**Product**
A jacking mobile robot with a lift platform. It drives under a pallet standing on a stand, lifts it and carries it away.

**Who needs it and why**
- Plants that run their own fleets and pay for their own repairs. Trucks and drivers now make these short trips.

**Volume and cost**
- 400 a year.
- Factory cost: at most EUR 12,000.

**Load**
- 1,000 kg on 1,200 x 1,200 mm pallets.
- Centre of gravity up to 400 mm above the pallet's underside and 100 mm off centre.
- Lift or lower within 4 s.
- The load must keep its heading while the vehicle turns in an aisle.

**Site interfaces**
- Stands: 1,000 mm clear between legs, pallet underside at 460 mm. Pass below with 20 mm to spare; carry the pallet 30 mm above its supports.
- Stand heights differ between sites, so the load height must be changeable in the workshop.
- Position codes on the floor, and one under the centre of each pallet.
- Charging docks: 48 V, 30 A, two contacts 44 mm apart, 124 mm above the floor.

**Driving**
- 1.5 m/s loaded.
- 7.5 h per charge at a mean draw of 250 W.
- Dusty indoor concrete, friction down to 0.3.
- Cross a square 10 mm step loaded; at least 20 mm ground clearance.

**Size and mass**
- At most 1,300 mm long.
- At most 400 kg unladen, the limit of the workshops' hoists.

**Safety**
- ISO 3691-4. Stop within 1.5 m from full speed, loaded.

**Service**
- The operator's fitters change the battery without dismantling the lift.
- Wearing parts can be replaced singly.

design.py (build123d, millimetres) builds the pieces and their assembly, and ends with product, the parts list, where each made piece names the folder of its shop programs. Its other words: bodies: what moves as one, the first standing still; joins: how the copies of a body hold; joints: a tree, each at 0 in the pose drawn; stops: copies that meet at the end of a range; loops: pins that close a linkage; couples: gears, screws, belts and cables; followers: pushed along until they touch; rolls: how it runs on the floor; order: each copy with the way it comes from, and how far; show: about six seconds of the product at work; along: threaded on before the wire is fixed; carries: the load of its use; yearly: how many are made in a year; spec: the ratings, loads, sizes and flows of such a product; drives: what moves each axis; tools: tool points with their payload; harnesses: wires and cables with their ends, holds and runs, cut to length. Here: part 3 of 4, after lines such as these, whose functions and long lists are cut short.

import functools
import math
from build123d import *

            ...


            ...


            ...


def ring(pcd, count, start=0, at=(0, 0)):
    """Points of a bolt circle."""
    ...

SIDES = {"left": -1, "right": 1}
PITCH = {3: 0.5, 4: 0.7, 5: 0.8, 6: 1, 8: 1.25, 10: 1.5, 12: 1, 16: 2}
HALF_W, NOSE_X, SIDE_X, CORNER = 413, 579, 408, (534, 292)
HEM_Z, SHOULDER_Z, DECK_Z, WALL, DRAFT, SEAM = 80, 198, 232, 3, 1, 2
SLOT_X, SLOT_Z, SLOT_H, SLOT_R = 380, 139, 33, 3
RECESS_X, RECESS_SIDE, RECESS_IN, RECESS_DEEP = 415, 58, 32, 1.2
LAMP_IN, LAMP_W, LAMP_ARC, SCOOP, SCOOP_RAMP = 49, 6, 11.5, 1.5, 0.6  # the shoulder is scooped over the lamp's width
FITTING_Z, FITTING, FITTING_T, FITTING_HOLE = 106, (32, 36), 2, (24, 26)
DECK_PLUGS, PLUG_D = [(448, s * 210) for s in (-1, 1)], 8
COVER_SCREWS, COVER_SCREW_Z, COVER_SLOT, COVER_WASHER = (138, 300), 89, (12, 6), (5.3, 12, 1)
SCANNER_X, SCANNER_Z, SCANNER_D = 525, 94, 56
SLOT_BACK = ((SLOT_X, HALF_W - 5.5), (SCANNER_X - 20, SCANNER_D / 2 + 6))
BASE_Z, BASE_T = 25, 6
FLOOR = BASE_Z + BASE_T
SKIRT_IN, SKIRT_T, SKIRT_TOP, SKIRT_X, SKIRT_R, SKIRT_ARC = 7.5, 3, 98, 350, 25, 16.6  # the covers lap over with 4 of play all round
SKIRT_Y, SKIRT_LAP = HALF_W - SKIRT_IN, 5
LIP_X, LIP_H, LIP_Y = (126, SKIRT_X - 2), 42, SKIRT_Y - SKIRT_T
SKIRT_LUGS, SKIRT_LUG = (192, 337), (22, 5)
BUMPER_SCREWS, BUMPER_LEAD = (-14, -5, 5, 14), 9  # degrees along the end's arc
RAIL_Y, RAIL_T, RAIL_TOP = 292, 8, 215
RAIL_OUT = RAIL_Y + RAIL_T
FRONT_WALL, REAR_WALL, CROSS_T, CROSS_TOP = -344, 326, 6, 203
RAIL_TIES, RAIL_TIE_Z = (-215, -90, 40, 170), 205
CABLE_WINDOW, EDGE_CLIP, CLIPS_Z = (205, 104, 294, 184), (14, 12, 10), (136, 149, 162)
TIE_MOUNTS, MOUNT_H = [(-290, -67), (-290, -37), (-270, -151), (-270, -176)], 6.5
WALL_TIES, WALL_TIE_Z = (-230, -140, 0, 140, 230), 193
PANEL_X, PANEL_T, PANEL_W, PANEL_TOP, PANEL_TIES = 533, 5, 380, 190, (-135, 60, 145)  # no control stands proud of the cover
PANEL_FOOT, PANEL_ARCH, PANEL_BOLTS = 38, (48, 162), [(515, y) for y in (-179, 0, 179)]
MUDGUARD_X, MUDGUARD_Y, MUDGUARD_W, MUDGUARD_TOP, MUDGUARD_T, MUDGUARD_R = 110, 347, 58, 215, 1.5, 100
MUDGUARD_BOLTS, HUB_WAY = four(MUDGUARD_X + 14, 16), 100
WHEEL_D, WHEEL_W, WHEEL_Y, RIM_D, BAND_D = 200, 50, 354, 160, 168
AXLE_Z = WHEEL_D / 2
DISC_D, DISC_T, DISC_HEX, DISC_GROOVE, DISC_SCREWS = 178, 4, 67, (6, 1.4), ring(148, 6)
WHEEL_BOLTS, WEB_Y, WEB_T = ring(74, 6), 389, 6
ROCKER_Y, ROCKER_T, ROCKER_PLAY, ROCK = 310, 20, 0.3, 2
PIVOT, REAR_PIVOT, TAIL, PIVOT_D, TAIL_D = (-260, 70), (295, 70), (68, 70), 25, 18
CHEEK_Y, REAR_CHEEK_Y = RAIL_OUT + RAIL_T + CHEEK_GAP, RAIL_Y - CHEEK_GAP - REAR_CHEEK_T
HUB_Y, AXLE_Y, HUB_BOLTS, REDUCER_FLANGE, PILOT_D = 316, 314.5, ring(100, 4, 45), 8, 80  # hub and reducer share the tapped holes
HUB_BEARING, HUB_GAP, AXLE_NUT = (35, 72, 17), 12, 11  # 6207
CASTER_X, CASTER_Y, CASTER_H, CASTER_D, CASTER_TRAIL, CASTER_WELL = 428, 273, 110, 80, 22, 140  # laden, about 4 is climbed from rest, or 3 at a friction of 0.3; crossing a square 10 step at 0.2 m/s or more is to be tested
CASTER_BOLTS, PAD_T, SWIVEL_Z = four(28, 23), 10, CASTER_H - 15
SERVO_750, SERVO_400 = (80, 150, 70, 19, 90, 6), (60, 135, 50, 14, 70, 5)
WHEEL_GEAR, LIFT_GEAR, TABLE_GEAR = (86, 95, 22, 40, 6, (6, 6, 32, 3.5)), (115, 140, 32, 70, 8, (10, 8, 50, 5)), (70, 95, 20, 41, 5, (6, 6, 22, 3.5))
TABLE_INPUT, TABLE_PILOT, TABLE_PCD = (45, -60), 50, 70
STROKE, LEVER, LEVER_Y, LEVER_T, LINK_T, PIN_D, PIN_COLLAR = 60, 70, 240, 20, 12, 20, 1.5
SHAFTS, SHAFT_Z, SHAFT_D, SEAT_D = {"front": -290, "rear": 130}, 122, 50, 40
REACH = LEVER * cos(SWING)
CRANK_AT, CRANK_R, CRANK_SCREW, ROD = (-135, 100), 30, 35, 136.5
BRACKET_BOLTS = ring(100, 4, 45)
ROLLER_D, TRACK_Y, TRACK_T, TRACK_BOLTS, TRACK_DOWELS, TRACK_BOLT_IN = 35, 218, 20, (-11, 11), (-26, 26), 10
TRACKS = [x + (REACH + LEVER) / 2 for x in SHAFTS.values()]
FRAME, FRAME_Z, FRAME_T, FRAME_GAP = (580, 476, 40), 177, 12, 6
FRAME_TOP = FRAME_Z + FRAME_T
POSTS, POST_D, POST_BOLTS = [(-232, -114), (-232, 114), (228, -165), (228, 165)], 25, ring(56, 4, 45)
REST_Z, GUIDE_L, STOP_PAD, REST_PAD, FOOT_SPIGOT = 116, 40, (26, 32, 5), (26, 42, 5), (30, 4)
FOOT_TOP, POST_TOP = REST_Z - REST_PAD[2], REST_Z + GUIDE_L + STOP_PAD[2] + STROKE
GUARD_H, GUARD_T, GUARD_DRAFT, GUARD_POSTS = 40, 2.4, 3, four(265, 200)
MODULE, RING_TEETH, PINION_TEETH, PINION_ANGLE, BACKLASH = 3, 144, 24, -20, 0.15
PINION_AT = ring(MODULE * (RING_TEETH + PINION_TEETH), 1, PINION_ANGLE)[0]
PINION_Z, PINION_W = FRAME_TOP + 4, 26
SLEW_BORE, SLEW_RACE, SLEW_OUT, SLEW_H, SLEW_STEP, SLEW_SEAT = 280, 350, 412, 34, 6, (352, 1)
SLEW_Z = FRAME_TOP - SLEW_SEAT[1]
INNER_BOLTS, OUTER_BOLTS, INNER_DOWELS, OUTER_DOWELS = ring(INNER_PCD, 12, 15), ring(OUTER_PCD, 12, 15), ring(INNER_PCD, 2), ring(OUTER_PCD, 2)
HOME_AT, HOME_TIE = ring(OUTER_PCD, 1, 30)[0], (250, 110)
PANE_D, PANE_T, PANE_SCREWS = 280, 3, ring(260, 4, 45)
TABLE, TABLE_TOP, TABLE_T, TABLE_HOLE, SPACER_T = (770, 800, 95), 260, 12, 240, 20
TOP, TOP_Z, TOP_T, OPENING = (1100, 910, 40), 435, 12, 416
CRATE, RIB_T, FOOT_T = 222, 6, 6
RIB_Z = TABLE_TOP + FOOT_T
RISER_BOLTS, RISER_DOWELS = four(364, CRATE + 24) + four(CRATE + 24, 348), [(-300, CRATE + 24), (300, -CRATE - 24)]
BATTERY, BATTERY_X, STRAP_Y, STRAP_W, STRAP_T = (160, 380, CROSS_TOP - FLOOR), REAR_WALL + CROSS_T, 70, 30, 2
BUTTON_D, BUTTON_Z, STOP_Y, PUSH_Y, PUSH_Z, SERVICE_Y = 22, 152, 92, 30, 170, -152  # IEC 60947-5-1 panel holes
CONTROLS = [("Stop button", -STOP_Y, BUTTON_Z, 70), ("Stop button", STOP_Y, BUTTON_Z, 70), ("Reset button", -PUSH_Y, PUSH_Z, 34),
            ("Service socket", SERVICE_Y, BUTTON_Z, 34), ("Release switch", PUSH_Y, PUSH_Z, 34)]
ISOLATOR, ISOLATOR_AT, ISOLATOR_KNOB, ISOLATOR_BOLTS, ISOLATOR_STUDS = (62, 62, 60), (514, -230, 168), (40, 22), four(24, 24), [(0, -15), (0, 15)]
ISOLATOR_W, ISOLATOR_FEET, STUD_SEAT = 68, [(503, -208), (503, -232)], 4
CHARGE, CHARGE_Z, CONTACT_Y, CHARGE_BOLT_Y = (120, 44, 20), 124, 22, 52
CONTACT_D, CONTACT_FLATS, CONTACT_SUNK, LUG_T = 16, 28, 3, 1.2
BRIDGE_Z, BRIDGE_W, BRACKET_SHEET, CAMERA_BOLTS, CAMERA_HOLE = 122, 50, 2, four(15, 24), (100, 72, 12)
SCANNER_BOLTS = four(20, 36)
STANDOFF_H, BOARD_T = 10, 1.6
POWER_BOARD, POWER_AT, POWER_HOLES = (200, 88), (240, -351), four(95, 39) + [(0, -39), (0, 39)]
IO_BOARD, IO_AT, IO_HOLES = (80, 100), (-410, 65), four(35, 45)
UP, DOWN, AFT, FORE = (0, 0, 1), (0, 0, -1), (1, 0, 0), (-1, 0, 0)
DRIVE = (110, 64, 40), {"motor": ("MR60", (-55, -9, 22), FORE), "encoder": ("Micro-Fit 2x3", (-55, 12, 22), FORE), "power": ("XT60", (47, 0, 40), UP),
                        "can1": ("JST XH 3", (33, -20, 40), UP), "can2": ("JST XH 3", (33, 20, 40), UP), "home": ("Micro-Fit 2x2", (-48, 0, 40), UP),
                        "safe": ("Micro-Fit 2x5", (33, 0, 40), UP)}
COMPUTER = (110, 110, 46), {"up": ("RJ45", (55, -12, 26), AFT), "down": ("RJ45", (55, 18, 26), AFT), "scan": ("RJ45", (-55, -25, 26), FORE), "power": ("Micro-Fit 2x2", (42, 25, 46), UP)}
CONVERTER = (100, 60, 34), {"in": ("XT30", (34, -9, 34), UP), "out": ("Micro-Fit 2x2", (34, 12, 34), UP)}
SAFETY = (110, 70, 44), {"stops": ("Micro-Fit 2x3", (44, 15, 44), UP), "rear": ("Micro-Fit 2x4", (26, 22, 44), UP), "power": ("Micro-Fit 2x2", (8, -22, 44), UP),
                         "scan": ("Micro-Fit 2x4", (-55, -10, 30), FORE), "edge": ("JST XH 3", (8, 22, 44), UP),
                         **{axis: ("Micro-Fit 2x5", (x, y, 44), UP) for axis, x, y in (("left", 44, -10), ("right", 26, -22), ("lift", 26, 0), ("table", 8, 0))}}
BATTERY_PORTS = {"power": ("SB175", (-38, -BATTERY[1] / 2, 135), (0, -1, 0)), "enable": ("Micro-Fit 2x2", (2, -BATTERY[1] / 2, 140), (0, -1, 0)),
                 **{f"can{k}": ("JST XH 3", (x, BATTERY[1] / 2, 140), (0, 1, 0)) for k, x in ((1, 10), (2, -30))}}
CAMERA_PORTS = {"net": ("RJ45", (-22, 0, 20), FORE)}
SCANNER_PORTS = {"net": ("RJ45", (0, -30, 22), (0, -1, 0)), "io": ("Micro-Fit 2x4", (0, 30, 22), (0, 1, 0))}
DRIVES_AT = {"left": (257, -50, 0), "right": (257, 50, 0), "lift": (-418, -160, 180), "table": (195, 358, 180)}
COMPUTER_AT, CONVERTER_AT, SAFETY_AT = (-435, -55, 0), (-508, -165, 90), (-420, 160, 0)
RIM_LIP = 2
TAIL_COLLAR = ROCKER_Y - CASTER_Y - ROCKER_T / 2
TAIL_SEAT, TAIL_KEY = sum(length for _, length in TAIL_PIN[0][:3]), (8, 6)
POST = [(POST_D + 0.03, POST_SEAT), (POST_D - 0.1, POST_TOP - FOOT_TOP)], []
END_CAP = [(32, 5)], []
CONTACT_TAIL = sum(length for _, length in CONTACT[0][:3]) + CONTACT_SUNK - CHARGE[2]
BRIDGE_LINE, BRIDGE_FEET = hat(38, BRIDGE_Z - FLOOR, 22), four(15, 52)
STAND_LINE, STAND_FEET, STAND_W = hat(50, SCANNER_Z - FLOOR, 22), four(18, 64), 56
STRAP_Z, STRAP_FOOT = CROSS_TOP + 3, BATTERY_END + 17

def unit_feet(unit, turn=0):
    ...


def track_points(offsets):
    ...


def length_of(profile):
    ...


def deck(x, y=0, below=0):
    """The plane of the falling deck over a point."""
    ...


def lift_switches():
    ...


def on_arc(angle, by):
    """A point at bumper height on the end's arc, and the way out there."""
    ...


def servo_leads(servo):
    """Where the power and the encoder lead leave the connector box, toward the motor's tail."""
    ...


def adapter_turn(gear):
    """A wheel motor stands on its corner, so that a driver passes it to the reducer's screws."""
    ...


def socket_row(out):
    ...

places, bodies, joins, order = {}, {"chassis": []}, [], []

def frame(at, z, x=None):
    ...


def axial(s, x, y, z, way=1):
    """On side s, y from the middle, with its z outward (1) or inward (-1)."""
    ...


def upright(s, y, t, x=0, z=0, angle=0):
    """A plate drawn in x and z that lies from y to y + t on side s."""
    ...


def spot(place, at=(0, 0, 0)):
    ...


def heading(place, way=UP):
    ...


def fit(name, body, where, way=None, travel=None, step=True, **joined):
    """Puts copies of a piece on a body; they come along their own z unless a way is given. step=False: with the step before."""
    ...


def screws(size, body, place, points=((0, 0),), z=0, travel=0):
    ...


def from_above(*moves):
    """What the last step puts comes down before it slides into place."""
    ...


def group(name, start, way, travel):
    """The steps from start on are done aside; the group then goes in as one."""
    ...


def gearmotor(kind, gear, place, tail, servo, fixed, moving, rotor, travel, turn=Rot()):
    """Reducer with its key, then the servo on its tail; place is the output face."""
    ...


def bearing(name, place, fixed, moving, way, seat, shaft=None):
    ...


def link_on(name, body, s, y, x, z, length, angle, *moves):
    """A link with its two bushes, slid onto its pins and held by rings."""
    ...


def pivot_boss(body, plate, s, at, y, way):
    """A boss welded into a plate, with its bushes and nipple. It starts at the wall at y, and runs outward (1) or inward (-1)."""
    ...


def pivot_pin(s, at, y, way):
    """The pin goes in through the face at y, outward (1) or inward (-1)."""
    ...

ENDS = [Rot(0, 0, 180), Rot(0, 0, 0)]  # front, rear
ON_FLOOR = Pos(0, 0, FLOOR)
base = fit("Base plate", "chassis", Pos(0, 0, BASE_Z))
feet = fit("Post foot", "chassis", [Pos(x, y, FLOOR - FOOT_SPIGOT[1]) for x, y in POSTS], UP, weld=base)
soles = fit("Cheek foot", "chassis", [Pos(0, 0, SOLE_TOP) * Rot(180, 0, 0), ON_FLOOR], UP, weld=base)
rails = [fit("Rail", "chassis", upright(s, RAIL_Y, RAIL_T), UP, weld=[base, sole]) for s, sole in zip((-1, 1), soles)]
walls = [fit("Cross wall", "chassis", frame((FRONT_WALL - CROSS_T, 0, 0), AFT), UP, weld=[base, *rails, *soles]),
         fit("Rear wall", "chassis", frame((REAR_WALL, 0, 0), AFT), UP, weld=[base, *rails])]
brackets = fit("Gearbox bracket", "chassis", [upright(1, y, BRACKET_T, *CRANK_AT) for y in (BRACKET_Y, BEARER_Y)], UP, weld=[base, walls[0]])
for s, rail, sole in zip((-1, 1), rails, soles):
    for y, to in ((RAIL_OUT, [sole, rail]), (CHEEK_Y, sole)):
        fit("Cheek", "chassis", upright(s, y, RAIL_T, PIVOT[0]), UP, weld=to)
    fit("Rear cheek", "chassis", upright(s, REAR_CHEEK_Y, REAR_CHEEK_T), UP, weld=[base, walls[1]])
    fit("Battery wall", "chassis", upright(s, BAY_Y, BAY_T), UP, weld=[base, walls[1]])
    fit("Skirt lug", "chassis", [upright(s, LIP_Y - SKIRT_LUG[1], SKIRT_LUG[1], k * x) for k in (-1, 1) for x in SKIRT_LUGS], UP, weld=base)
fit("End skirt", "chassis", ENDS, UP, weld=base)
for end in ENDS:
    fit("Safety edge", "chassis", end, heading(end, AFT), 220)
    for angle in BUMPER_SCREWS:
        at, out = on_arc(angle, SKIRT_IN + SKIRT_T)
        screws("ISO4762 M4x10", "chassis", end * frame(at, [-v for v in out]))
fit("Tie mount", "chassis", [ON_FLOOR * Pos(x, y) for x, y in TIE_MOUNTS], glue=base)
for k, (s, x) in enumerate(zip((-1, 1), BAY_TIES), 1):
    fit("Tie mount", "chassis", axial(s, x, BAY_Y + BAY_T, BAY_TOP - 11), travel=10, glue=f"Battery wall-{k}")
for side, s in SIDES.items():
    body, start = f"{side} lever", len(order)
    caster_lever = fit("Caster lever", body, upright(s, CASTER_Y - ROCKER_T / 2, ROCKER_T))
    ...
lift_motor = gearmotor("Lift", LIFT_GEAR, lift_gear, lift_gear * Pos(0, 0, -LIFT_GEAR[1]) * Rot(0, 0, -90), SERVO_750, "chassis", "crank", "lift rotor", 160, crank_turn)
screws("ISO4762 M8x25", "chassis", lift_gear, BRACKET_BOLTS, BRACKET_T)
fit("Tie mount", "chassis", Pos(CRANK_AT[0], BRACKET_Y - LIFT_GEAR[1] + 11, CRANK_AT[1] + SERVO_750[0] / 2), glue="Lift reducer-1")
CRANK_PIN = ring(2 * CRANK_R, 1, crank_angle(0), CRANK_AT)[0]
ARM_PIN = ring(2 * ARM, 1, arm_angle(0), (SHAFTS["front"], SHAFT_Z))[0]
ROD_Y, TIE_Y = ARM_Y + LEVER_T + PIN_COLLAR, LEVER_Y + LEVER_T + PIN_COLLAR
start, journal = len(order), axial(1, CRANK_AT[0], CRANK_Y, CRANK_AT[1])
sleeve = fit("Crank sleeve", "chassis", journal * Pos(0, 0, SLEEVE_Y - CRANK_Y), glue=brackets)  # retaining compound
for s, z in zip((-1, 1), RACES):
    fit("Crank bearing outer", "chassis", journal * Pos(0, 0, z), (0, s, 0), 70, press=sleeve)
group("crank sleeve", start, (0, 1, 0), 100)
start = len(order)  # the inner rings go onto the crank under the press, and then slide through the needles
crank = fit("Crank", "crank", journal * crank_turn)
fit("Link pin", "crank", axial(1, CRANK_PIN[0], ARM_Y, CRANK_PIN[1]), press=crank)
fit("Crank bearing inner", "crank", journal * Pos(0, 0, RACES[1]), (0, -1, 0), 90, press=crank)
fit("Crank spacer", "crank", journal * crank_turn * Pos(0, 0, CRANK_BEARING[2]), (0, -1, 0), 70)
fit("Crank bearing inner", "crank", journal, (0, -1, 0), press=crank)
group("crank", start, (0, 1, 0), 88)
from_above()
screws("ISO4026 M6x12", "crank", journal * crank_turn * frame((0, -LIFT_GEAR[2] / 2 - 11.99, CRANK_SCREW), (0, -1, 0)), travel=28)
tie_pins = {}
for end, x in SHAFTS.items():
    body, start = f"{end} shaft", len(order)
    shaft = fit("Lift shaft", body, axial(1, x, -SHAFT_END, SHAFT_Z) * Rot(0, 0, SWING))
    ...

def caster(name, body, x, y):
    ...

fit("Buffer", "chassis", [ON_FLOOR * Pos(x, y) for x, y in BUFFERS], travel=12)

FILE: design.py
for side, s in SIDES.items():
    body, wheel, inward = f"{side} rocker", f"{side} wheel", (0, -s, 0)
    hub = axial(s, 0, HUB_Y, AXLE_Z)
    start = len(order)
    rocker = fit("Rocker", body, upright(s, ROCKER_Y, ROCKER_T))
    fit("Caster pad", body, Pos(-CASTER_X, s * CASTER_Y, CASTER_H), inward, weld=rocker)
    pivot_boss(body, rocker, s, PIVOT, RAIL_OUT + RAIL_T, 1)
    housing = fit("Hub housing", body, hub)
    screws("ISO4762 M6x20", body, hub, HUB_BOLTS, 24)
    inner = [bearing("Hub bearing", hub * Pos(0, 0, 10 + HUB_BEARING[2] + HUB_GAP), body, wheel, inward, housing)]
    fit("Outer spacer", body, hub * Pos(0, 0, 10 + HUB_BEARING[2]), inward, 70)
    axle = fit("Axle", wheel, axial(s, 0, AXLE_Y, AXLE_Z), travel=70, press=inner)
    fit("Inner spacer", wheel, hub * Pos(0, 0, 10 + HUB_BEARING[2]), inward, 70)
    bearing("Hub bearing", hub * Pos(0, 0, 10), body, wheel, inward, housing, axle)
    fit("Axle nut", wheel, hub * Pos(0, 0, 10 - AXLE_NUT), inward)  # locks itself; driven by a lugged socket
    fit("Outer spacer", body, hub * Pos(0, 0, 10 - HUB_GAP), inward)
    caster(f"front {side}", body, -CASTER_X, s * CASTER_Y)
    group(body, start, UP, 260)
    pivot_pin(s, PIVOT, CHEEK_Y + RAIL_T, -1)
    start, tail = len(order), frame((TAIL[0], s * ROCKER_Y, TAIL[1]), inward, UP)
    block = fit("Slide block", f"{side} block", tail * Pos(0, 0, TAIL_COLLAR + 0.15))
    fit("Block bush", f"{side} block", tail * Pos(0, 0, TAIL_COLLAR + 0.15), press=block)
    pin = fit("Tail pin", body, tail * Pos(0, 0, -TAIL_SEAT), (0, s, 0))
    fit("Circlip 20", body, tail * Pos(0, 0, TAIL_COLLAR + ROCKER_T + 0.35), travel=6, snap=pin)
    group(f"{side} tail pin", start, inward, 82)
    from_above()
    fit("Roller nut", body, axial(s, TAIL[0], ROCKER_Y + ROCKER_T, TAIL[1]))
    face = axial(s, 0, ROCKER_Y, AXLE_Z)
    wheel_motor = gearmotor("Wheel", WHEEL_GEAR, face, face * Pos(0, 0, -WHEEL_GEAR[1]) * Rot(0, 0, -s * adapter_turn(WHEEL_GEAR)), SERVO_750, body, wheel, f"{side} rotor", 100)
    screws("ISO4762 M6x16", body, face * Rot(180, 0, 0), HUB_BOLTS, REDUCER_FLANGE, 110)
    wheel_motor()
    start, rim = len(order), axial(s, 0, WHEEL_Y, AXLE_Z)
    core = fit("Wheel core", wheel, rim * Pos(0, 0, -RIM_LIP))
    fit("Tyre band", wheel, rim, travel=60, press=core)
    fit("Tyre", wheel, rim, step=False)
    group(wheel, start, (0, s, 0), 80)
    screws("ISO4762 M8x16", wheel, rim, WHEEL_BOLTS, WEB_Y + WEB_T - WHEEL_Y)
    fit("Wheel disc", wheel, rim * Pos(0, 0, WHEEL_W))
    screws("ISO10642 M4x12", wheel, rim, DISC_SCREWS, WHEEL_W + DISC_T)
    start, arch = len(order), Pos(0, s * (MUDGUARD_Y + MUDGUARD_W / 2), 0)
    mudguard = fit("Mudguard", "chassis", arch)
    fit("Mudguard wall", "chassis", upright(s, MUDGUARD_Y, MUDGUARD_T), inward, weld=mudguard)
    group(f"{side} mudguard", start, UP, 220)
    screws("ISO4762 M4x8", "chassis", arch, MUDGUARD_BOLTS, FLOOR + MUDGUARD_T)
    caster(f"rear {side}", f"{side} lever", CASTER_X, s * CASTER_Y)

# Rod and tie links
rod_angle = math.degrees(math.atan2(ARM_PIN[1] - CRANK_PIN[1], ARM_PIN[0] - CRANK_PIN[0]))
for k, body, place in zip((1, 2), ("crank", "front shaft"), link_on("Connecting rod", "rod", 1, ROD_Y, *CRANK_PIN, ROD, rod_angle, [75, 0, 0])):
    fit("Circlip 20", body, place, travel=6, snap=f"Link pin-{k}")
    from_above([55, 0, 0])
for side, s in SIDES.items():
    grooves = link_on("Tie link", f"{side} tie", s, TIE_Y, SHAFTS["front"] + STROKE / 2, SHAFT_Z + REACH, SHAFTS["rear"] - SHAFTS["front"], 0)
    for end, place in zip(SHAFTS, grooves):
        fit("Circlip 20", f"{end} shaft", place, travel=6, snap=tie_pins[end, s])

# Clips hold the three cables that move with the lift clear of the right rail's window edge
fit("Edge clip", "chassis", [frame((CABLE_WINDOW[2], RAIL_Y + RAIL_T / 2, z), FORE) for z in CLIPS_Z], travel=15, clamp=rails[1])

# End switches, guide posts, cameras, scanner
for x, z in lift_switches():
    fit("Proximity switch", "chassis", axial(1, x, RAIL_Y - 12, z))
    fit("Switch nut", "chassis", axial(1, x, RAIL_OUT, z))
for (x, y), foot in zip(POSTS, feet):
    fit("Guide post", "chassis", Pos(x, y, POST_TOP - length_of(POST)), UP, press=foot)
    fit("Rest pad", "chassis", Pos(x, y, FOOT_TOP), UP, glue=foot)
start = len(order)
fit("Camera bridge", "chassis", ON_FLOOR)
fit("Floor camera", "chassis", Pos(0, 0, BRIDGE_Z - BRACKET_SHEET) * Rot(180, 0, 0))
fit("Load camera", "chassis", Pos(0, 0, BRIDGE_Z))
screws("ISO4762 M4x12", "chassis", Pos(0, 0, BRIDGE_Z + 5), CAMERA_BOLTS)
group("cameras", start, UP, 220)
screws("ISO4762 M4x8", "chassis", ON_FLOOR, BRIDGE_FEET, BRACKET_SHEET)
start = len(order)
stand = fit("Scanner stand", "chassis", ON_FLOOR * Pos(-SCANNER_X, 0))
fit("Clinch nut M4", "chassis", [frame((x - SCANNER_X, y, SCANNER_Z - BRACKET_SHEET), DOWN) for x, y in SCANNER_BOLTS], travel=6, press=stand)
group("scanner stand", start, UP, 120)
screws("ISO4762 M4x8", "chassis", ON_FLOOR * Pos(-SCANNER_X, 0), STAND_FEET, BRACKET_SHEET)
fit("Laser scanner", "chassis", Pos(-SCANNER_X, 0, SCANNER_Z), UP)
screws("ISO4762 M4x8", "chassis", Pos(-SCANNER_X, 0, SCANNER_Z), SCANNER_BOLTS, 4)

# Electrics
for name, unit, (x, y, turn) in [*(("Servo drive", DRIVE, at) for at in DRIVES_AT.values()), ("Computer", COMPUTER, COMPUTER_AT),
                                 ("Converter", CONVERTER, CONVERTER_AT), ("Safety controller", SAFETY, SAFETY_AT)]:
    fit(name, "chassis", ON_FLOOR * Pos(x, y) * Rot(0, 0, turn), UP)
    screws("ISO4762 M4x10", "chassis", ON_FLOOR * Pos(x, y), unit_feet(unit, turn), 4)
for name, at, points, aside in (("Power board", POWER_AT, POWER_HOLES, [[0, 0, 10], [42, 0, 0]]), ("IO board", IO_AT, IO_HOLES, [])):
    fit("Board standoff", "chassis", [ON_FLOOR * Pos(*at) * Pos(x, y) for x, y in points])
    order[-1] = {"put": [fit(name, "chassis", ON_FLOOR * Pos(*at, STANDOFF_H))], "path": [*aside, [0, 0, 240]]}
    screws("ISO4762 M3x6", "chassis", ON_FLOOR * Pos(*at), points, STANDOFF_H + BOARD_T)
fit("Isolator bracket", "chassis", Pos(0, ISOLATOR_AT[1], 0), UP)
screws("ISO4762 M6x12", "chassis", ON_FLOOR, ISOLATOR_FEET, PANEL_T)
start, isolator = len(order), frame(ISOLATOR_AT, AFT)  # its cables are bolted on at the bench
fit("Isolator contacts", "chassis", isolator)
fit("Isolator", "chassis", isolator, step=False)
STUDS = [isolator * frame((*at, -ISOLATOR[2] - STUD_SEAT), DOWN) for at in ISOLATOR_STUDS]
fit("Stud washer", "chassis", [place * Pos(0, 0, LUG_T) for place in STUDS])
fit("Stud nut", "chassis", [place * Pos(0, 0, LUG_T + 2) * Rot(0, 0, 30) for place in STUDS])
group("isolator", start, FORE, 30)
from_above()
screws("ISO4762 M4x12", "chassis", isolator, ISOLATOR_BOLTS, PANEL_T)
# The pack comes in over the rear skirt and slides forward. With the rear panel out it leaves the same way, clear of the lowered table.
order[-1] = {"put": [fit("Battery", "chassis", ON_FLOOR * Pos(BATTERY_X + BATTERY[0] / 2, 0))], "path": [[55, 0, 0], [0, 0, 72], [300, 0, 0]]}
for y in (-STRAP_Y, STRAP_Y):
    fit("Battery strap", "chassis", Pos(0, y, 0), AFT, 14)
    from_above()
    screws("ISO4762 M6x8", "chassis", ON_FLOOR * Pos(STRAP_FOOT, y, STRAP_T))
panel_start, charger = len(order), frame((PANEL_X + PANEL_T, 0, CHARGE_Z), AFT)
fit("Rear panel", "chassis", Pos())
start = len(order)
fit("Charging block", "chassis", charger)
for y in (-CONTACT_Y, CONTACT_Y):
    back = charger * Pos(y, 0) * Rot(180, 0, 0)
    contact = fit("Charging contact", "chassis", charger * Pos(y, 0, -CONTACT_TAIL))
    fit("Circlip 16", "chassis", back * Pos(0, 0, 0.15), travel=10, snap=contact)
group("charging block", start, AFT, 60)
screws("ISO10642 M5x25", "chassis", charger, [(-CHARGE_BOLT_Y, 0), (CHARGE_BOLT_Y, 0)], CHARGE[2])
for name, y, z, _ in CONTROLS:
    fit(name, "chassis", frame((PANEL_X + PANEL_T, y, z), AFT))
    fit(f"{name} contacts", "chassis", frame((PANEL_X, y, z), AFT), FORE)
for y in (-CONTACT_Y, CONTACT_Y):  # the panel is wired at the bench, and ends in plugs
    lug = charger * Pos(y, 0) * Rot(180, 0, 0) * Pos(0, 0, CONTACT_TAIL + LUG_T)
    fit("Contact washer", "chassis", lug)
    screws("ISO4762 M6x16", "chassis", lug, z=1.5)
group("rear panel", panel_start, UP, 220)
screws("ISO4762 M6x12", "chassis", ON_FLOOR, PANEL_BOLTS, PANEL_T)

# Lift frame with the table's drive
start, frame_top = len(order), Pos(0, 0, FRAME_TOP)
lift_frame = fit("Lift frame", "lift frame", Pos(0, 0, FRAME_Z))
fit("Dowel", "lift frame", Pos(*INNER_DOWELS[0], FRAME_Z), press=lift_frame)  # on the pinion's side, where it sets the backlash
fit("Diamond pin", "lift frame", Pos(*INNER_DOWELS[1], SLEW_Z), press=lift_frame)  # the press tool sets its lands across the line to the dowel
fit("Dowel", "lift frame", [frame((x, y, FRAME_TOP), DOWN) for x, y in track_points(TRACK_DOWELS)], press=lift_frame)
fit("Roller track", "lift frame", [upright(s, TRACK_Y, TRACK_T, x, SHAFT_Z - STROKE / 2) for x in TRACKS for s in (-1, 1)], DOWN)
screws("ISO4762 M6x25", "lift frame", frame_top, track_points(TRACK_BOLTS))
for x, y in POSTS:
    guide = fit("Guide housing", "lift frame", Pos(x, y, REST_Z), DOWN)
    fit("Guide bush", "lift frame", Pos(x, y, REST_Z), DOWN, 50, press=guide)
    fit("Stop pad", "lift frame", Pos(x, y, REST_Z + GUIDE_L), glue=guide)
    screws("ISO4762 M6x25", "lift frame", frame_top * Pos(x, y), POST_BOLTS)
face, mesh = Pos(*PINION_AT, FRAME_Z), Rot(0, 0, PINION_ANGLE + 180 / PINION_TEETH)
table_motor = gearmotor("Table", TABLE_GEAR, face, face * frame((0, *TABLE_INPUT), (0, -1, 0)), SERVO_400, "lift frame", "pinion", "table rotor", 60, mesh)
screws("ISO10642 M5x25", "lift frame", frame_top, ring(TABLE_PCD, 4, 45, PINION_AT))
table_motor()
fit("Pinion", "pinion", Pos(*PINION_AT, PINION_Z) * mesh)
fit("End cap", "pinion", Pos(*PINION_AT, PINION_Z + PINION_W))
screws("ISO10642 M6x16", "pinion", Pos(*PINION_AT, PINION_Z + PINION_W + length_of(END_CAP)))
fit("Proximity switch", "lift frame", frame((*HOME_AT, SLEW_Z + SLEW_STEP - 2), DOWN))
fit("Switch nut", "lift frame", frame((*HOME_AT, FRAME_Z), DOWN))
fit("Tie mount", "lift frame", frame((*HOME_TIE, FRAME_Z), DOWN), travel=10, glue=lift_frame)
group("lift frame", start, UP, 200)
post_caps = fit("End cap", "chassis", [Pos(x, y, POST_TOP) for x, y in POSTS])
screws("ISO10642 M6x16", "chassis", Pos(0, 0, POST_TOP + length_of(END_CAP)), POSTS)
fit("Slewing ring inner", "lift frame", Pos(0, 0, SLEW_Z), travel=60)
fit("Slewing ring gear", "table", Pos(0, 0, SLEW_Z + SLEW_STEP), step=False)
screws("ISO4762 M10x35", "lift frame", Pos(0, 0, SLEW_Z), INNER_BOLTS, SLEW_H - 10)
fit("Guard standoff", "lift frame", [frame_top * Pos(x, y) for x, y in GUARD_POSTS])
fit("Gear guard", "lift frame", frame_top, travel=60)
screws("ISO7380 M5x10", "lift frame", frame_top, GUARD_POSTS, GUARD_H + GUARD_T + 0.05)

# Side skirts: their lips, stitch-welded on, carry the covers on soft pads
for side, s in SIDES.items():
    start, lips = len(order), [axial(s, 0, LIP_Y, COVER_SCREW_Z) * end for end in ENDS]
    skirt = fit("Side skirt", "chassis", upright(s, SKIRT_Y, SKIRT_T))
    for place, lip in zip(lips, fit("Skirt lip", "chassis", lips, (0, -s, 0), weld=skirt)):
        fit("Clinch nut M5", "chassis", [place * frame((x, 0, 0), DOWN) for x in COVER_SCREWS], travel=6, press=lip)
        fit("Cover pad", "chassis", [place * Pos(x, 0, SKIRT_T) for x in COVER_SCREWS], glue=lip)
    group(f"{side} skirt", start, (0, s, 0), 60)
    for place in lips:
        screws("ISO10642 M4x8", "chassis", place, [(x, 0) for x in SKIRT_LUGS], SKIRT_T)

# Covers: the slot's liner is bonded into the front one with gap-filling methacrylate
start, nose = len(order), ENDS[0]
cover = fit("Front cover", "chassis", nose)
fit("Status lamp", "chassis", nose, DOWN, 20, glue=cover)
liner = [fit("Slot roof", "chassis", nose * Pos(0, 0, SLOT_Z + SLOT_H), DOWN, 120, glue=cover)]
slot_walls = []
for s in (-1, 1):
    a, b = (Vector(x, s * y, SLOT_Z + SLOT_H / 2) for x, y in SLOT_BACK)
    along = (b - a).normalized()
    slot_walls.append(nose * frame((a + b) / 2 + along, (s * along.Y, -s * along.X, 0), along))
slot_walls = fit("Slot wall", "chassis", slot_walls, DOWN, 120, glue=liner)
fit("Slot floor", "chassis", nose * Pos(0, 0, SLOT_Z - WALL), DOWN, 120, glue=[cover, *slot_walls])
fit("Nose fitting", "chassis", nose * frame((NOSE_X - (FITTING_Z - HEM_Z) * tan(DRAFT) + FITTING_T + 0.05, 0, FITTING_Z), (-cos(DRAFT), 0, -sin(DRAFT))), FORE, glue=cover)
fit("Deck plug", "chassis", [nose * deck(x, y, RECESS_DEEP).location for x, y in DECK_PLUGS], snap=cover)
group("front cover", start, FORE, 600)
fit("Rear cover", "chassis", ENDS[1], AFT, 600)
for s in (-1, 1):
    side_wall = frame((0, s * (HALF_W + 0.05), COVER_SCREW_Z), (0, s, 0))
    hem = [(k * x, 0) for k in (-1, 1) for x in COVER_SCREWS]
    fit("Cover washer", "chassis", [side_wall * Pos(x, y) for x, y in hem])
    screws("ISO7380 M5x16", "chassis", side_wall, hem, COVER_WASHER[2])

# Table and riser: the riser is MAG-welded
start, under = len(order), TABLE_TOP - TABLE_T - SPACER_T
spacer = fit("Ring table", "table", Pos(0, 0, under))
fit("Long dowel", "table", Pos(*OUTER_DOWELS[0], under - 10), press=spacer)
fit("Diamond pin", "table", [Pos(*OUTER_DOWELS[1], under + SPACER_T), frame((*OUTER_DOWELS[1], under), DOWN)], press=spacer)  # for the table, and for the geared race
group("ring table", start, UP, 60)
table = fit("Table", "table", Pos(0, 0, TABLE_TOP - TABLE_T))
screws("ISO10642 M10x50", "table", Pos(0, 0, TABLE_TOP), OUTER_BOLTS)
fit("Camera window", "table", Pos(0, 0, TABLE_TOP))
screws("ISO7380 M5x10", "table", Pos(0, 0, TABLE_TOP), PANE_SCREWS, PANE_T)
fit("Dowel", "table", [Pos(x, y, TABLE_TOP - TABLE_T) for x, y in RISER_DOWELS], press=table)
start = len(order)
foot = fit("Riser foot", "table", Pos(0, 0, TABLE_TOP))
ribs = fit("Riser long wall", "table", [upright(s, CRATE - RIB_T / 2, RIB_T, 0, RIB_Z) for s in (-1, 1)], UP, weld=foot)
ribs += fit("Riser cross wall", "table", [frame((s * CRATE - RIB_T / 2, 0, RIB_Z), AFT) for s in (-1, 1)], UP, weld=[foot, *ribs])
fit("Top plate", "table", Pos(0, 0, TOP_Z - TOP_T), weld=ribs)
group("riser", start, UP, 60)
for x, y in RISER_BOLTS:  # these come in sideways under the top plate and take a spanner
    way_in = [[0, 0, 24], [math.copysign(320, x), math.copysign(320, y), 0]]
    order[-1] = {"put": [fit("Riser washer", "table", Pos(x, y, RIB_Z))], "path": way_in}
    order[-1] = {"put": screws("ISO4017 M10x20", "table", Pos(x, y, RIB_Z + 2)), "path": way_in}

# ---------------------------------------------------------------- wiring
# 48 V, 69 A: battery with its 80 A fuse and main contactor > power board > isolator > power board > a fuse for each of the four drives and for the converter.
# The isolator's auxiliary contact makes last and breaks first. It enables the pack, which precharges the drives and then closes its contactor, so the isolator switches dead.
# Charging needs the pack enabled, and joins on the pack's side of the isolator: contacts > ideal diode > fuse F1 (40 A), or service socket > fuse F7 (10 A).
# The power wires are silicone, each rated over its fuse: 16 mm2 100 A, AWG10 51 A, AWG12 38 A, AWG14 29 A, AWG16 21 A.
# 24 V, 3 A: converter > I/O board > computer, safety controller, scanner, end switches and lamp; the cameras take PoE from the computer.
# Stop buttons, safety edges and scanner go to the safety controller, which has a cable to each drive. It drops STOP, and the drives brake into the
# battery at 1.2 m/s2; at standstill, after 1.5 s, or as soon as the wheels slow too little, it drops STO A and B, which cut the torque and
# the brakes' coils. EDM reports both channels back. It picks the scanner's field by the wheels' speeds, and grants the narrow docking field under 0.3 m/s.
# The fields allow for a stop at 1.1 m/s2, which the tyres still give on a dusty floor (friction 0.3).
# Reversing is for docking only, and is monitored at 0.1 m/s: the stop takes 9 of the 12 by which the rear edge leads cover and controls.
# The brakes lift through FREE A and B only while the release button is held, with both its contacts closed within 0.5 s, the torque off, no stop button pressed
# and the wheels under 0.3 m/s. Either contact closed bars reset and driving. The CAN bus ends on the I/O board and in the lift drive.
def place_of(copy):
    name, _, k = copy.rpartition("-")
    return places[name][int(k) - 1]


def plug(copy, ports, name):
    kind, at, out = ports[name]
    return {"on": copy, "by": kind, "at": spot(place_of(copy), at), "out": heading(place_of(copy), out), "row": heading(place_of(copy), socket_row(out)), "keyed": "labelled, cut to reach"}


def lead(copy, at, out):
    return {"on": copy, "by": "lead", "at": spot(place_of(copy), at), "out": heading(place_of(copy), out)}


def drive(axis, name): return plug(f"Servo drive-{list(DRIVES_AT).index(axis) + 1}", DRIVE[1], name)
def safety(name): return plug("Safety controller-1", SAFETY[1], name)
def computer(name): return plug("Computer-1", COMPUTER[1], name)
def power(ref): return {"board": "Power board-1", "ref": ref, "out": UP, "keyed": "labelled, cut to reach"}
def io(ref): return {"board": "IO board-1", "ref": ref, "keyed": "labelled, cut to reach"}
def stud(ref): return power(ref) | {"by": "ring M5", "out": AFT, "row": UP}
def terminals(copy): return {"on": copy, "by": "screw", "at": spot(place_of(copy), (0, -20, -24)), "out": DOWN, "row": (0, 1, 0), "pitch": 8}
def inline(by, at, way, other): return {"by": by, "mates": other, "at": at, "out": (way, 0, 0), "row": UP, "after": "@rear panel"}
def rail_tie(s, k, d=11): return {"tie": rails[s > 0], "at": [RAIL_TIES[k], s * (RAIL_OUT + d / 2 + 0.5), RAIL_TIE_Z + 6], "along": AFT}
def front_tie(k, d=11): return {"tie": walls[0], "at": [FRONT_WALL - CROSS_T - d / 2 - 0.5, WALL_TIES[k], WALL_TIE_Z + 7], "along": (0, 1, 0)}
def rear_tie(k, d): return {"tie": walls[1], "at": [REAR_WALL - STRAP_T - d / 2, WALL_TIES[k], WALL_TIE_Z + 8], "along": (0, 1, 0)}
def mount_tie(k, d=4.2, on="Tie mount"): return {"tie": f"{on}-{k}", "at": spot(place_of(f"{on}-{k}"), (0, 0, MOUNT_H + d / 2)), "along": heading(place_of(f"{on}-{k}"), AFT)}
def panel_tie(k, d): return {"tie": "Rear panel-1", "at": [PANEL_X - d / 2 - 0.5, PANEL_TIES[k], 84], "along": (0, 1, 0)}


def edge_plug(copy, angle):
    at, out = on_arc(angle, SKIRT_IN)
    return lead(copy, at, [-v for v in out]) | {"by": "M8 3"}


def cable(kind, d, start, end, nets, amps=0.1, pins=None):
    """Core k joins pin k at both ends, unless pins gives the pairs."""
    colours = ("brown", "blue", "black", "white", "grey", "pink", "violet", "orange", "green")
    pins = pins or [(k + 1, k + 1) for k in range(len(nets))]
    return {"kind": kind, "d": d, "from": start, "to": end, "cores": [[net, str(a), str(b), colour, amps] for net, (a, b), colour in zip(nets, pins, colours)]}


def braided(*via): return {"via": list(via), "cover": "braid"}
def can(start, end): return cable("3x0.14 screened twisted CAN cable", 3.6, start, end, ["CANH", "CANL", "GND"])
def edge_cable(start, end): return cable("2x0.25 cable", 3.4, start, end, ["EDGE+", "EDGE-"], pins=[(1, 1), (2, 3)])  # a three-pole M8 plug to IEC 61076-2-104 has pins 1, 3 and 4
def pair(net, start, end, size, amps): return [[net, f"{start}.2", f"{end}.2", f"{size} red silicone", amps], ["GND", f"{start}.1", f"{end}.1", f"{size} black silicone", amps]]


def safe(axis):
    nets = ["STOP", "STO A", "STO B", "EDM"] + ["FREE A", "FREE B", "SPEED A", "SPEED B"] * (axis in SIDES)
    return cable(f"{len(nets) + 1}x0.14 screened cable", 5.7 if axis in SIDES else 4.7, f"{axis} stop", f"{axis} safe", ["GND", *(f"{axis.upper()} {net}" for net in nets)])


def signal_wires(*rows):
    return [[net, a, b, f"AWG22 {colour}", 0.1] for net, a, b, colour in rows]


def harness(name, ends, runs, after="@rear panel", **more):
    return {"name": name, "after": after, "ends": ends, "runs": runs, **more}


def motor_cables(axis, stator, servo, power_run, encoder_run, holds=({}, {}), **more):
    size, d, amps = ("3.3", 8.4, 20) if servo == SERVO_750 else ("1.5", 6.6, 11)
    tails = [lead(stator, at, DOWN) for at in servo_leads(servo)]
    return [harness(f"{axis} motor", {"a": tails[0], "b": drive(axis, "motor")}, [power_run], cables=[cable(f"3x{size} robot cable", d, "a", "b", "UVW", amps)], holds=holds[0], **more),
            harness(f"{axis} encoder and brake", {"a": tails[1], "b": drive(axis, "encoder")}, [encoder_run],
                    cables=[cable("6x0.25 screened robot cable", 5.4, "a", "b", ["+5V", "0V", "DATA+", "DATA-", "BRAKE+", "BRAKE-"], 0.5)], holds=holds[1], **more)]


def ethernet(name, start, end, run, **holds):
    return harness(name, {"a": start, "b": end}, [run], cables=[{"kind": "Cat6 slim patch cable", "d": 3.8, "from": "a", "to": "b", "amps": 0.2}], holds=holds)


SIGNAL_PAIR, CHARGE_PAIR, SERVICE_PAIR = ("Micro-Fit 2x5", [495, 208, 114]), ("XT90", [465, -207, 118]), ("XT30", [480, -206, 92])
ON_BENCH = "Release switch contacts-1"
harnesses = [
    *motor_cables("lift", "Servo 750 W stator-1", SERVO_750, ["a", 210, [-180, -190, 138], [-212, -162, 75], "t", 83, "b"],
                  ["a", 235, [-165, -200, 150], [-208, -188, 80], "t", 90, "b"], ({"t": mount_tie(3, 8.8)}, {"t": mount_tie(4, 5.8)})),
    *motor_cables("left", "Servo 750 W stator-2", SERVO_750, ["a", 220, [72, -68, 100], [132, -59, 60], "b"], ["a", 260, [62, -52, 128], [122, -34, 70], "b"]),
    *motor_cables("right", "Servo 750 W stator-3", SERVO_750, ["a", 250, [62, 56, 128], [122, 38, 70], "b"], ["a", 220, [74, 72, 100], [134, 63, 60], "b"]),
    *motor_cables("table", "Servo 400 W stator-1", SERVO_400, ["a", 280, [282, 140, 105], "t", 150, [305, 352, 105], "b"],
                  ["a", 280, [282, 140, 122], "t", 160, [305, 338, 110], "b"], ({"t": mount_tie(1, 7, "Edge clip")}, {"t": mount_tie(2, 5.8, "Edge clip")}), after="@lift frame"),
    harness("Home switch", {"a": lead("Proximity switch-3", (0, 0, 40), UP), "b": drive("table", "home")},
            [["a", 125, [190, 104, 130], "s", 225, [302, 165, 165], "t", 135, [258, 345, 148], "b"]], "@lift frame", holds={"s": mount_tie(8, 3.6), "t": mount_tie(3, 3.6, "Edge clip")},
            cables=[cable("3x0.14 robot cable", 3.2, "a", "b", ["+24V", "HOME", "GND"])]),
    harness("Battery", {"pack": plug("Battery-1", BATTERY_PORTS, "power"), "J1": stud("J1"), "J10": stud("J10")},
            [["pack", 170, [376, -325, 172], "y"], ["y", 95, "J1"], ["y", 93, "J10"]], holds={"y": {"at": [378, -370, 112], "along": (0, 0.1, 1)}},
            wires=[["PACK", "pack.1", "J1.1", "16 mm2 red silicone", 69], ["GND", "pack.2", "J10.1", "16 mm2 black silicone", 69]]),
    harness("Isolator", {**{name: {"on": "Isolator contacts-1", "by": "ring M8", "at": spot(place), "out": (0, -0.94, 0.34 if name == "in" else 0), "row": FORE} for name, place in zip(("in", "out"), STUDS)},
                         **{ref: stud(ref) | {"after": "@isolator"} for ref in ("J8", "J9")}},
            [["in", 62, "y1"], ["out", 58, "y1"], braided("y1", 87, "y2"), ["y2", 120, [378, -342, 62], "J8"], ["y2", 120, [372, -330, 62], "J9"]], "Isolator contacts-1",
            holds={"y1": {"at": [446, -296, 174], "along": (0.2, 1, 0.2)}, "y2": {"at": [402, -340, 122], "along": (0.6, 0, 0.8)}},
            wires=[["PACK", "J8.1", "in.1", "16 mm2 red silicone", 69], ["BAT", "out.1", "J9.1", "16 mm2 red silicone", 69]]),
    harness("Pack enable", {"a": lead("Isolator contacts-1", (22, 0, -ISOLATOR[2]), DOWN), "b": plug("Battery-1", BATTERY_PORTS, "enable")}, [["a", 75, [426, -220, 168], "b"]],
            wires=signal_wires(("ENABLE+", "a.1", "b.1", "white"), ("ENABLE", "a.2", "b.2", "grey"))),
    harness("Charging", {"charge": inline(*CHARGE_PAIR, -1, "Panel power.charge"), "service": inline(*SERVICE_PAIR, -1, "Panel power.service"), "J2": power("J2"), "J11": power("J11")},
            [["charge", 76, "t"], ["service", 100, "t"], braided("t", 165, [335, -228, 122], [285, -258, 138], "y"), ["y", 115, "J2"], ["y", 95, "J11"]],
            holds={"t": mount_tie(5, 11.6), "y": {"at": [272, -300, 134], "along": (0, 1, 0.2)}},
            wires=[*pair("CHARGE", "charge", "J2", "AWG10", 30), *pair("SERVICE", "service", "J11", "AWG16", 10)]),
    harness("Panel power", {"charge": inline(*CHARGE_PAIR, 1, "Charging.charge"), "service": inline(*SERVICE_PAIR, 1, "Charging.service"), "socket": terminals("Service socket contacts-1"),
                            **{name: {"on": f"Charging contact-{k}", "by": "ring M6", "at": spot(place_of(f"Charging contact-{k}")), "out": (-0.5, 0, -0.87), "row": FORE}
                               for k, name in ((1, "plus"), (2, "minus"))}},
            [["plus", 68, "y1"], ["minus", 120, [524, -10, 80], "y1"], ["y1", 70, "t", 46, "y2"], ["socket", 43, "y2"], ["y2", 55, "charge"], ["y2", 46, "service"]], ON_BENCH,
            holds={"y1": {"at": [516, -70, 82], "along": (0, 1, 0)}, "y2": {"at": [512, -172, 96], "along": (0.4, 1, -0.2)}, "t": panel_tie(0, 11)},
            wires=[["CHARGE", "plus.1", "charge.2", "AWG10 red silicone", 30], ["GND", "minus.1", "charge.1", "AWG10 black silicone", 30], *pair("SERVICE", "socket", "service", "AWG16", 10)]),
    harness("Power", {**{ref: power(ref) for ref in ("J3", "J4", "J5", "J6", "J7")}, **{axis: drive(axis, "power") for axis in DRIVES_AT},
                      **{f"{axis} safe": drive(axis, "safe") for axis in DRIVES_AT}, **{f"{axis} stop": safety(axis) for axis in DRIVES_AT},
                      "converter": plug("Converter-1", CONVERTER[1], "in"),
                      "c1": drive("table", "can2"), "c2": drive("right", "can2"), "c3": drive("left", "can1"), "c4": drive("lift", "can1")},
            [["J4", 110, "y1"], ["J5", 100, "y1"], ["J6", 100, "y1"], braided("y1", 160, [278, -300, 164], "w0", 95, "w1"), braided("w1", 150, [312, -70, 206], "w2", 150, [312, 70, 206], "w3", 95, "w4"),
             ["w1", 180, [305, -62, 160], "left"], ["w1", 170, [298, -82, 150], "c3"], ["w1", 190, [294, -62, 160], "left safe"],
             ["w2", 150, [308, 48, 160], "right"], ["w2", 160, [296, 48, 160], "right safe"], ["w3", 170, [306, 85, 155], "c2"],
             braided("w4", 178, [270, 294, 172], "y3"), ["y3", 105, "table"], ["y3", 100, "c1"], ["y3", 100, "table safe"],
             ["J3", 165, "y2"], ["J7", 155, "y2"], ["y1", 140, "y2"],
             ["y2", 85, "r2", 135, "r1", 130, "r0"], ["f0", 95, "y5"], ["y5", 115, [-435, -160, 118], "lift"], ["y5", 115, [-425, -145, 118], "c4"], ["y5", 105, [-425, -166, 120], "lift safe"],
             braided("r0", 240, [-335, -318, 208], [-368, -285, 202], "f0"), ["y5", 160, [-440, -150, 122], [-480, -136, 112], "converter"], ["f0", 95, "f1", 145, "f2", 115, "y4"],
             ["y4", 125, "left stop"], ["y4", 115, "right stop"], ["y4", 130, "lift stop"], ["y4", 135, "table stop"]],
            holds={"y1": {"at": [240, -342, 150], "along": (0.8, 0.5, 0.1)}, "y2": {"at": [115, -326, 190], "along": (-0.85, 0.3, 0.4)}, "y3": {"at": [205, 344, 158], "along": (1, -0.2, 0.3)},
                   "y4": {"at": [-390, 98, 184], "along": (-0.2, 1, -0.5)}, "y5": {"at": [-385, -172, 150], "along": (0.7, -0.2, 0.7)},
                   **{f"w{k}": rear_tie(k, d) for k, d in enumerate((18, 18, 14, 10, 10))},
                   **{f"r{k}": rail_tie(-1, k, 16) for k in range(3)}, **{f"f{k}": front_tie(k, 13) for k in range(3)}},
            wires=[*pair("LIFT", "J3", "lift", "AWG12", 19), *pair("LEFT", "J4", "left", "AWG12", 19), *pair("RIGHT", "J5", "right", "AWG12", 19),
                   *pair("TABLE", "J6", "table", "AWG14", 10), *pair("AUX", "J7", "converter", "AWG20", 2)],
            cables=[can("c1", "c2"), can("c3", "c4"), *map(safe, DRIVES_AT)]),

    harness("Signals", {"stops": safety("stops"), "rear": safety("rear"), "can": io("J5"), "J6": io("J6"), "J7": io("J7"), "bms": plug("Battery-1", BATTERY_PORTS, "can1"),
                        "low": lead("Proximity switch-1", (0, 0, 40), UP), "high": lead("Proximity switch-2", (0, 0, 40), UP), "edge": edge_plug("Safety edge-2", BUMPER_LEAD),
                        "panel": inline(*SIGNAL_PAIR, -1, "Rear panel.plug")},
            [["can", 100, "y1"], ["J6", 95, "y1"], ["J7", 95, "y1"], ["y1", 100, "f3", 95, "f4"], ["stops", 155, "f4"], ["rear", 155, "f4"],
             ["low", 265, [-290, 365, 186], [-365, 340, 194], "f4"], ["high", 170, [-338, 346, 186], [-360, 318, 190], "f4"],
             braided("f4", 230, [-362, 285, 205], [-335, 313, 210], "r0", 130, "r1", 135, "r2", 135, "r3", 145, "y2"), ["y2", 205, [412, 272, 190], "bms"],
             braided("y2", 260, [356, 280, 196], [352, 225, 165], [362, 207, 114], "m"), ["m", 70, "panel"], ["m", 175, [480, 202, 98], [506, 180, 80], [506, 148, 58], "edge"]],
            holds={"y1": {"at": [-372, 82, 140], "along": (0, 0.3, 1)}, "y2": {"at": [310, 310, 206], "along": AFT},
                   "f3": front_tie(3), "f4": front_tie(4), **{f"r{k}": rail_tie(1, k) for k in range(4)}, "m": mount_tie(6, 8.2)},
            cables=[can("can", "bms"), cable("3x0.25 cable", 3.8, "low", "J6", ["+24V", "LOW", "GND"]), cable("3x0.25 cable", 3.8, "high", "J7", ["+24V", "HIGH", "GND"]),
                    edge_cable("rear", "edge")],
            wires=signal_wires(("TEST A", "stops.1", "panel.1", "yellow"), ("STOP A", "stops.2", "panel.2", "yellow"), ("TEST B", "stops.4", "panel.3", "orange"),
                               ("STOP B", "stops.5", "panel.4", "orange"), ("RESET+", "rear.6", "panel.7", "blue"), ("RESET", "rear.7", "panel.9", "blue"),
                               ("PULSE A", "rear.3", "panel.5", "violet"), ("RELEASE A", "rear.5", "panel.6", "violet"),
                               ("PULSE B", "rear.4", "panel.8", "grey"), ("RELEASE B", "rear.8", "panel.10", "grey"))),
    harness("Rear panel", {"plug": inline(*SIGNAL_PAIR, 1, "Signals.panel"), "stop1": terminals("Stop button contacts-1"), "stop2": terminals("Stop button contacts-2"),
                           "reset": terminals("Reset button contacts-1"), "release": terminals("Release switch contacts-1")},
            [braided("plug", 90, [524, 185, 104], "p2", 90, "p1"), ["p2", 85, "stop2"], ["p1", 90, [506, 40, 110], "release"], ["p1", 80, [504, 20, 98], "y"], ["y", 60, "reset"], ["y", 110, [504, -60, 100], "stop1"]], ON_BENCH,
            holds={"y": {"at": [502, -5, 102], "along": (0, 1, 0)}, "p1": panel_tie(1, 7), "p2": panel_tie(2, 7)},
            wires=signal_wires(("TEST A", "plug.1", "stop2.1", "yellow"), ("LINK A", "stop2.2", "stop1.1", "yellow"), ("STOP A", "stop1.2", "plug.2", "yellow"),
                               ("TEST B", "plug.3", "stop2.3", "orange"), ("LINK B", "stop2.4", "stop1.3", "orange"), ("STOP B", "stop1.4", "plug.4", "orange"),
                               ("RESET+", "plug.7", "reset.1", "blue"), ("RESET", "reset.2", "plug.9", "blue"),
                               ("PULSE A", "plug.5", "release.1", "violet"), ("RELEASE A", "release.2", "plug.6", "violet"),
                               ("PULSE B", "plug.8", "release.3", "grey"), ("RELEASE B", "release.4", "plug.10", "grey"))),
    harness("CAN battery", {"a": plug("Battery-1", BATTERY_PORTS, "can2"), "b": drive("table", "can1")}, [["a", 420, [370, 310, 172], [290, 380, 155], [188, 382, 135], "b"]], cables=[can("a", "b")]),
    harness("CAN wheels", {"a": drive("left", "can2"), "b": drive("right", "can1")}, [["a", 110, [300, 0, 108], "b"]], cables=[can("a", "b")]),
    harness("24 V", {"a": plug("Converter-1", CONVERTER[1], "out"), "b": io("J1")}, [["a", 310, [-490, -122, 108], [-420, -90, 122], [-388, -10, 125], "b"]],
            wires=[["VIN", "a.1", "b.1", "AWG20 red", 3], ["GND", "a.3", "b.3", "AWG20 black", 3]]),
    harness("Computer", {"a": computer("power"), "b": io("J2")}, [{"via": ["a", 115, [-405, -2, 112], "b"], "cover": "twisted"}],
            wires=[[net, f"a.{k}", f"b.{k}", f"AWG22 {colour}", 1] for k, (net, colour) in enumerate((("+24V", "red"), ("CANH", "yellow"), ("GND", "black"), ("CANL", "green")), 1)]),
    harness("Safety controller", {"a": safety("power"), "b": io("J3")}, [{"via": ["a", 85, [-412, 121, 102], "b"], "cover": "twisted"}],
            wires=[[net, f"a.{k}", f"b.{k}", f"AWG22 {colour}", 0.5] for k, (net, colour) in enumerate((("+24V", "red"), ("CANH", "yellow"), ("GND", "black"), ("CANL", "green")), 1)]),
    harness("Scanner", {"a": safety("scan"), "b": plug("Laser scanner-1", SCANNER_PORTS, "io")}, [["a", 160, [-518, 132, 80], [-525, 85, 112], "b"]],
            cables=[cable("8x0.25 cable", 6, "a", "b", ["+24V", "OSSD1", "GND", "OSSD2", "FIELD A1", "FIELD A2", "FIELD B1", "FIELD B2"], 0.2)]),
    harness("Front edge", {"a": safety("edge"), "b": edge_plug("Safety edge-1", -BUMPER_LEAD)}, [["a", 190, [-445, 160, 112], [-488, 134, 90], "b"]], cables=[edge_cable("a", "b")]),
    harness("Lamp", {"a": lead("Status lamp-1", (NOSE_X - LAMP_IN - LAMP_W / 2 - 4, 0, SHOULDER_Z + 8), FORE), "b": io("J9")}, [["a", 260, [-460, 40, 195], [-430, 70, 140], "b"]],
            wires=[["+24V", "a.1", "b.1", "AWG24 red", 0.05], ["LAMP", "a.2", "b.2", "AWG24 black", 0.05]]),
    ethernet("Load camera", plug("Load camera-1", CAMERA_PORTS, "net"), computer("up"), ["a", 130, [-68, -22, 146], [-88, -58, 149], "s", 215, [-190, -63, 138], [-218, -63, 88], "t", 75, "b"], s=mount_tie(7), t=mount_tie(1)),
    ethernet("Floor camera", plug("Floor camera-1", CAMERA_PORTS, "net"), computer("down"), ["a", 295, [-72, -8, 80], [-88, -24, 44], [-135, -32, 36], "t", 75, "b"], t=mount_tie(2)),
    ethernet("Scanner data", plug("Laser scanner-1", SCANNER_PORTS, "net"), computer("scan"), ["a", 195, [-526, -108, 114], [-540, -132, 85], [-545, -95, 60], "b"]),
]

# ---------------------------------------------------------------- pieces and motion
BLACK, ORANGE = "#1b1c1f paint", "#dc5520 paint"
S235, S355, C45, CRMO, ALU = "mild steel S235", "structural steel S355", "steel C45", "alloy steel 42CrMo4", "aluminium 6061-T6"
MADE = {
    (S235, BLACK): ["Base plate", "Rail", "Cross wall", "Rear wall", "Cheek", "Cheek foot", "Rear cheek", "Battery wall", "Gearbox bracket", "Rear panel", "Isolator bracket",
                    "Side skirt", "Skirt lip", "Skirt lug", "End skirt", "Post foot", "Mudguard", "Mudguard wall", "Riser foot", "Riser long wall", "Riser cross wall"],
    (S235, "#2c2f36 paint"): ["Top plate"],
    (S235, "zinc steel"): ["Camera bridge", "Scanner stand", "Battery strap"],
    (S355, BLACK): ["Rocker", "Caster lever", "Caster pad", "Pivot boss", "Lift frame"],
    (S355, "zinc steel"): ["Bell crank", "Connecting rod", "Tie link", "Outer spacer", "Inner spacer", "Arm spacer", "Crank spacer", "End cap", "Crank sleeve"],
    (CRMO, "blackened steel"): ["Axle", "Crank", "Roller track", "Lift shaft", "Drive arm"],
    (CRMO, "steel"): ["Pivot pin", "Tail pin", "Link pin", "Guide post", "Pinion"],
    (ALU, "aluminium"): ["Hub housing", "Bearing housing", "Floating housing", "Guide housing"],
    (ALU, BLACK): ["Wheel core", "Ring table", "Table"],
    ("phosphor bronze", "bronze"): ["Slide block"],
    ("copper", "silver"): ["Charging contact"],
    ("phenolic laminate", "black plastic"): ["Charging block"],
    ("PC-ABS", ORANGE): ["Front cover", "Rear cover"],
    ("ABS", ORANGE): ["Slot floor", "Slot roof", "Slot wall"],
    ("ABS", "#1b1c1f plastic"): ["Gear guard", "Wheel disc", "Nose fitting"],
    ("acrylic", "clear"): ["Camera window"],
    ("FR4", "green plastic"): ["Power board", "IO board"],
}


def thread(m, points, z0, z1, male=False, pitch=None, place=Pos()):
    return [{"male": male, "d": m, "pitch": pitch or PITCH[m], "from": spot(place, (x, y, z0)), "to": spot(place, (x, y, z1))} for x, y in points]


def reducer_threads(gear):
    return thread(SERVO_750[5], ring(SERVO_750[4], 4, 45 + adapter_turn(gear)), -gear[1], 14 - gear[1])


MIDDLE = [(0, 0)]
BUTTON_THREADS = thread(BUTTON_D, MIDDLE, 0, -PANEL_T - 10, True, 1), thread(BUTTON_D, MIDDLE, 0, -12, pitch=1)
BOUGHT = {  # trade name: {piece: (finish, grams, threads)}
    "servo motor 48 V 750 W 2.4 Nm 3000 rpm with spring brake and absolute encoder": {"Servo 750 W stator": ("black paint", 2500), "Servo 750 W rotor": ("steel", 900)},
    "servo motor 48 V 400 W 1.27 Nm 3000 rpm with spring brake and absolute encoder": {"Servo 400 W stator": ("black paint", 1300), "Servo 400 W rotor": ("steel", 420)},
    "planetary reducer 20:1, 90 frame, 130 Nm": {"Wheel reducer": ("aluminium", 1800, reducer_threads(WHEEL_GEAR)), "Wheel reducer output": ("steel", 900), "Wheel reducer input": ("steel", 350)},
    "planetary reducer 300:1, 120 frame, 400 Nm, 640 Nm peak": {"Lift reducer": ("aluminium", 5600, reducer_threads(LIFT_GEAR) + thread(8, BRACKET_BOLTS, 0, -16)), "Lift reducer output": ("steel", 1900), "Lift reducer input": ("steel", 350)},
    "right-angle planetary reducer 50:1, 70 frame, 60 Nm, 110 Nm peak": {
        "Table reducer": ("aluminium", 1300, thread(5, ring(TABLE_PCD, 4, 45), 0, -14) + thread(5, ring(SERVO_400[4], 4, 45), 0, 14, place=frame((0, *TABLE_INPUT), (0, -1, 0)))),
        "Table reducer output": ("steel", 800, thread(6, MIDDLE, TABLE_GEAR[3], TABLE_GEAR[3] - 16)), "Table reducer input": ("steel", 80)},
    "sealed four-point ball slewing ring, 350 race, external gear module 3, 144 teeth, two dowel holes in each race": {
        "Slewing ring inner": ("steel", 8400), "Slewing ring gear": ("steel", 11400, thread(10, OUTER_BOLTS, SLEW_H, SLEW_H - 22))},
    "ball bearing 6207-2RS C3, 35 x 72 x 17": {"Hub bearing outer": ("steel", 195), "Hub bearing inner": ("steel", 95)},
    "sealed spherical roller bearing BS2-2205-2RS, 25 x 52 x 23": {"Shaft bearing outer": ("steel", 170), "Shaft bearing inner": ("steel", 90)},
    "needle roller bearing RNA4910-2RS, 58 x 72 x 22": {"Crank bearing outer": ("steel", 170)},
    "needle bearing inner ring IR 50 x 58 x 22": {"Crank bearing inner": ("steel", 110)},
    "self-locking shaft nut GUK M35x1.5, with nylon insert": {"Axle nut": ("zinc steel", 65, thread(35, MIDDLE, 0, AXLE_NUT, pitch=1.5))},
    "cam follower KR35-PP": {"Roller stud": ("steel", 95, thread(16, MIDDLE, 32.5, 15.5, True, 1.5)), "Roller": ("steel", 80)},
    "ISO4035 M16x1.5": {"Roller nut": ()},
    "ISO4035 M12x1": {"Switch nut": ()},
    "ISO2338 8x20": {"Dowel": ()},
    "ISO2338 8x40": {"Long dowel": ()},
    "diamond locating pin, hardened and ground, shank 8 u6 x 9, head 7.8 x 8 with lands of 1.8": {"Diamond pin": ("steel", 5.5)},
    "conical spring washer DIN 6796 M6, pressed flat": {"Contact washer": ("zinc steel", 1.5)},
    "conical spring washer DIN 6796 M8, pressed flat": {"Stud washer": ("zinc steel", 3)},
    "ISO4032 M8": {"Stud nut": ()},
    "plain washer 5.3x12x1": {"Cover washer": ("zinc steel", 0.7)},
    "self-adhesive EPDM sponge rubber washer 6x16x6, squeezed": {"Cover pad": ("black rubber", 0.5)},
    "circlip DIN 471 16x1": {"Circlip 16": ("blackened steel", 1)},
    "circlip DIN 471 20x1.2": {"Circlip 20": ("blackened steel", 2)},
    "circlip DIN 471 32x1.5": {"Circlip 32": ("blackened steel", 4)},
    "circlip DIN 472 52x2": {"Circlip 52": ("blackened steel", 8)},
    "parallel key DIN 6885 A 6x6x32": {"Wheel key": ("steel", 9)},
    "parallel key DIN 6885 A 6x6x22, hardened": {"Table key": ("steel", 6)},
    "parallel key DIN 6885 A 10x8x50": {"Lift key": ("steel", 30)},
    "wrapped PTFE bronze bush 20x23x12": {"Link bush": ("bronze", 9)},
    "wrapped PTFE bronze bush 20x23x20": {"Block bush": ("bronze", 15)},
    "flanged wrapped bronze bush with grease pockets 25x28x25": {"Pivot bush": ("bronze", 31)},
    "grease nipple DIN 71412 A M6": {"Grease nipple": ("zinc steel", 3, thread(6, MIDDLE, 0, -4.5, True))},
    "wrapped PTFE bronze bush 25x28x40": {"Guide bush": ("bronze", 37)},
    "press-on polyurethane tyre 200x50-160 on a steel band": {"Tyre": ("black rubber", 550), "Tyre band": ("steel", 800)},
    "twin-wheel swivel castor 80 mm, 500 kg, tapped plate": {"Caster plate": ("zinc steel", 530, thread(8, CASTER_BOLTS, CASTER_H, CASTER_H - 10)), "Caster fork": ("zinc steel", 600), "Caster wheel": ("black plastic", 290)},
    "polyurethane buffer 30x8, 90 Shore A, with M6 stud": {"Buffer": ("black rubber", 14, thread(6, MIDDLE, 0, -BASE_T, True))},
    "hex standoff M3x10 male-female": {"Board standoff": ("brass", 2, thread(3, MIDDLE, 0, -5.4, True) + thread(3, MIDDLE, STANDOFF_H, STANDOFF_H - 7.2))},
    "hex standoff M5x40 male-female": {"Guard standoff": ("zinc steel", 24, thread(5, MIDDLE, 0, -9, True) + thread(5, MIDDLE, GUARD_H, GUARD_H - 12))},
    "servo drive 48 V 20 A, 50 A peak, CANopen, with safe stop SS1, two-channel STO and safe brake control": {"Servo drive": ("dark grey paint", 400)},
    "fanless navigation computer 24 V 20 W with Wi-Fi": {"Computer": ("aluminium", 700)},
    "DC/DC converter 48 V to 24 V 120 W": {"Converter": ("aluminium", 300)},
    "two-channel safety controller 24 V 5 W with speed monitoring and CANopen": {"Safety controller": ("yellow plastic", 300)},
    "LiFePO4 battery pack 48 V 38.5 Ah with BMS protection, thermistors, 80 A fuse, and main contactor with precharge on an enable input": {"Battery": ("#27415f paint", 20000)},
    "code-reading camera with ring light, PoE 4 W, tapped feet": {"Floor camera": ("black paint", 130, thread(4, CAMERA_BOLTS, 0, 5))},
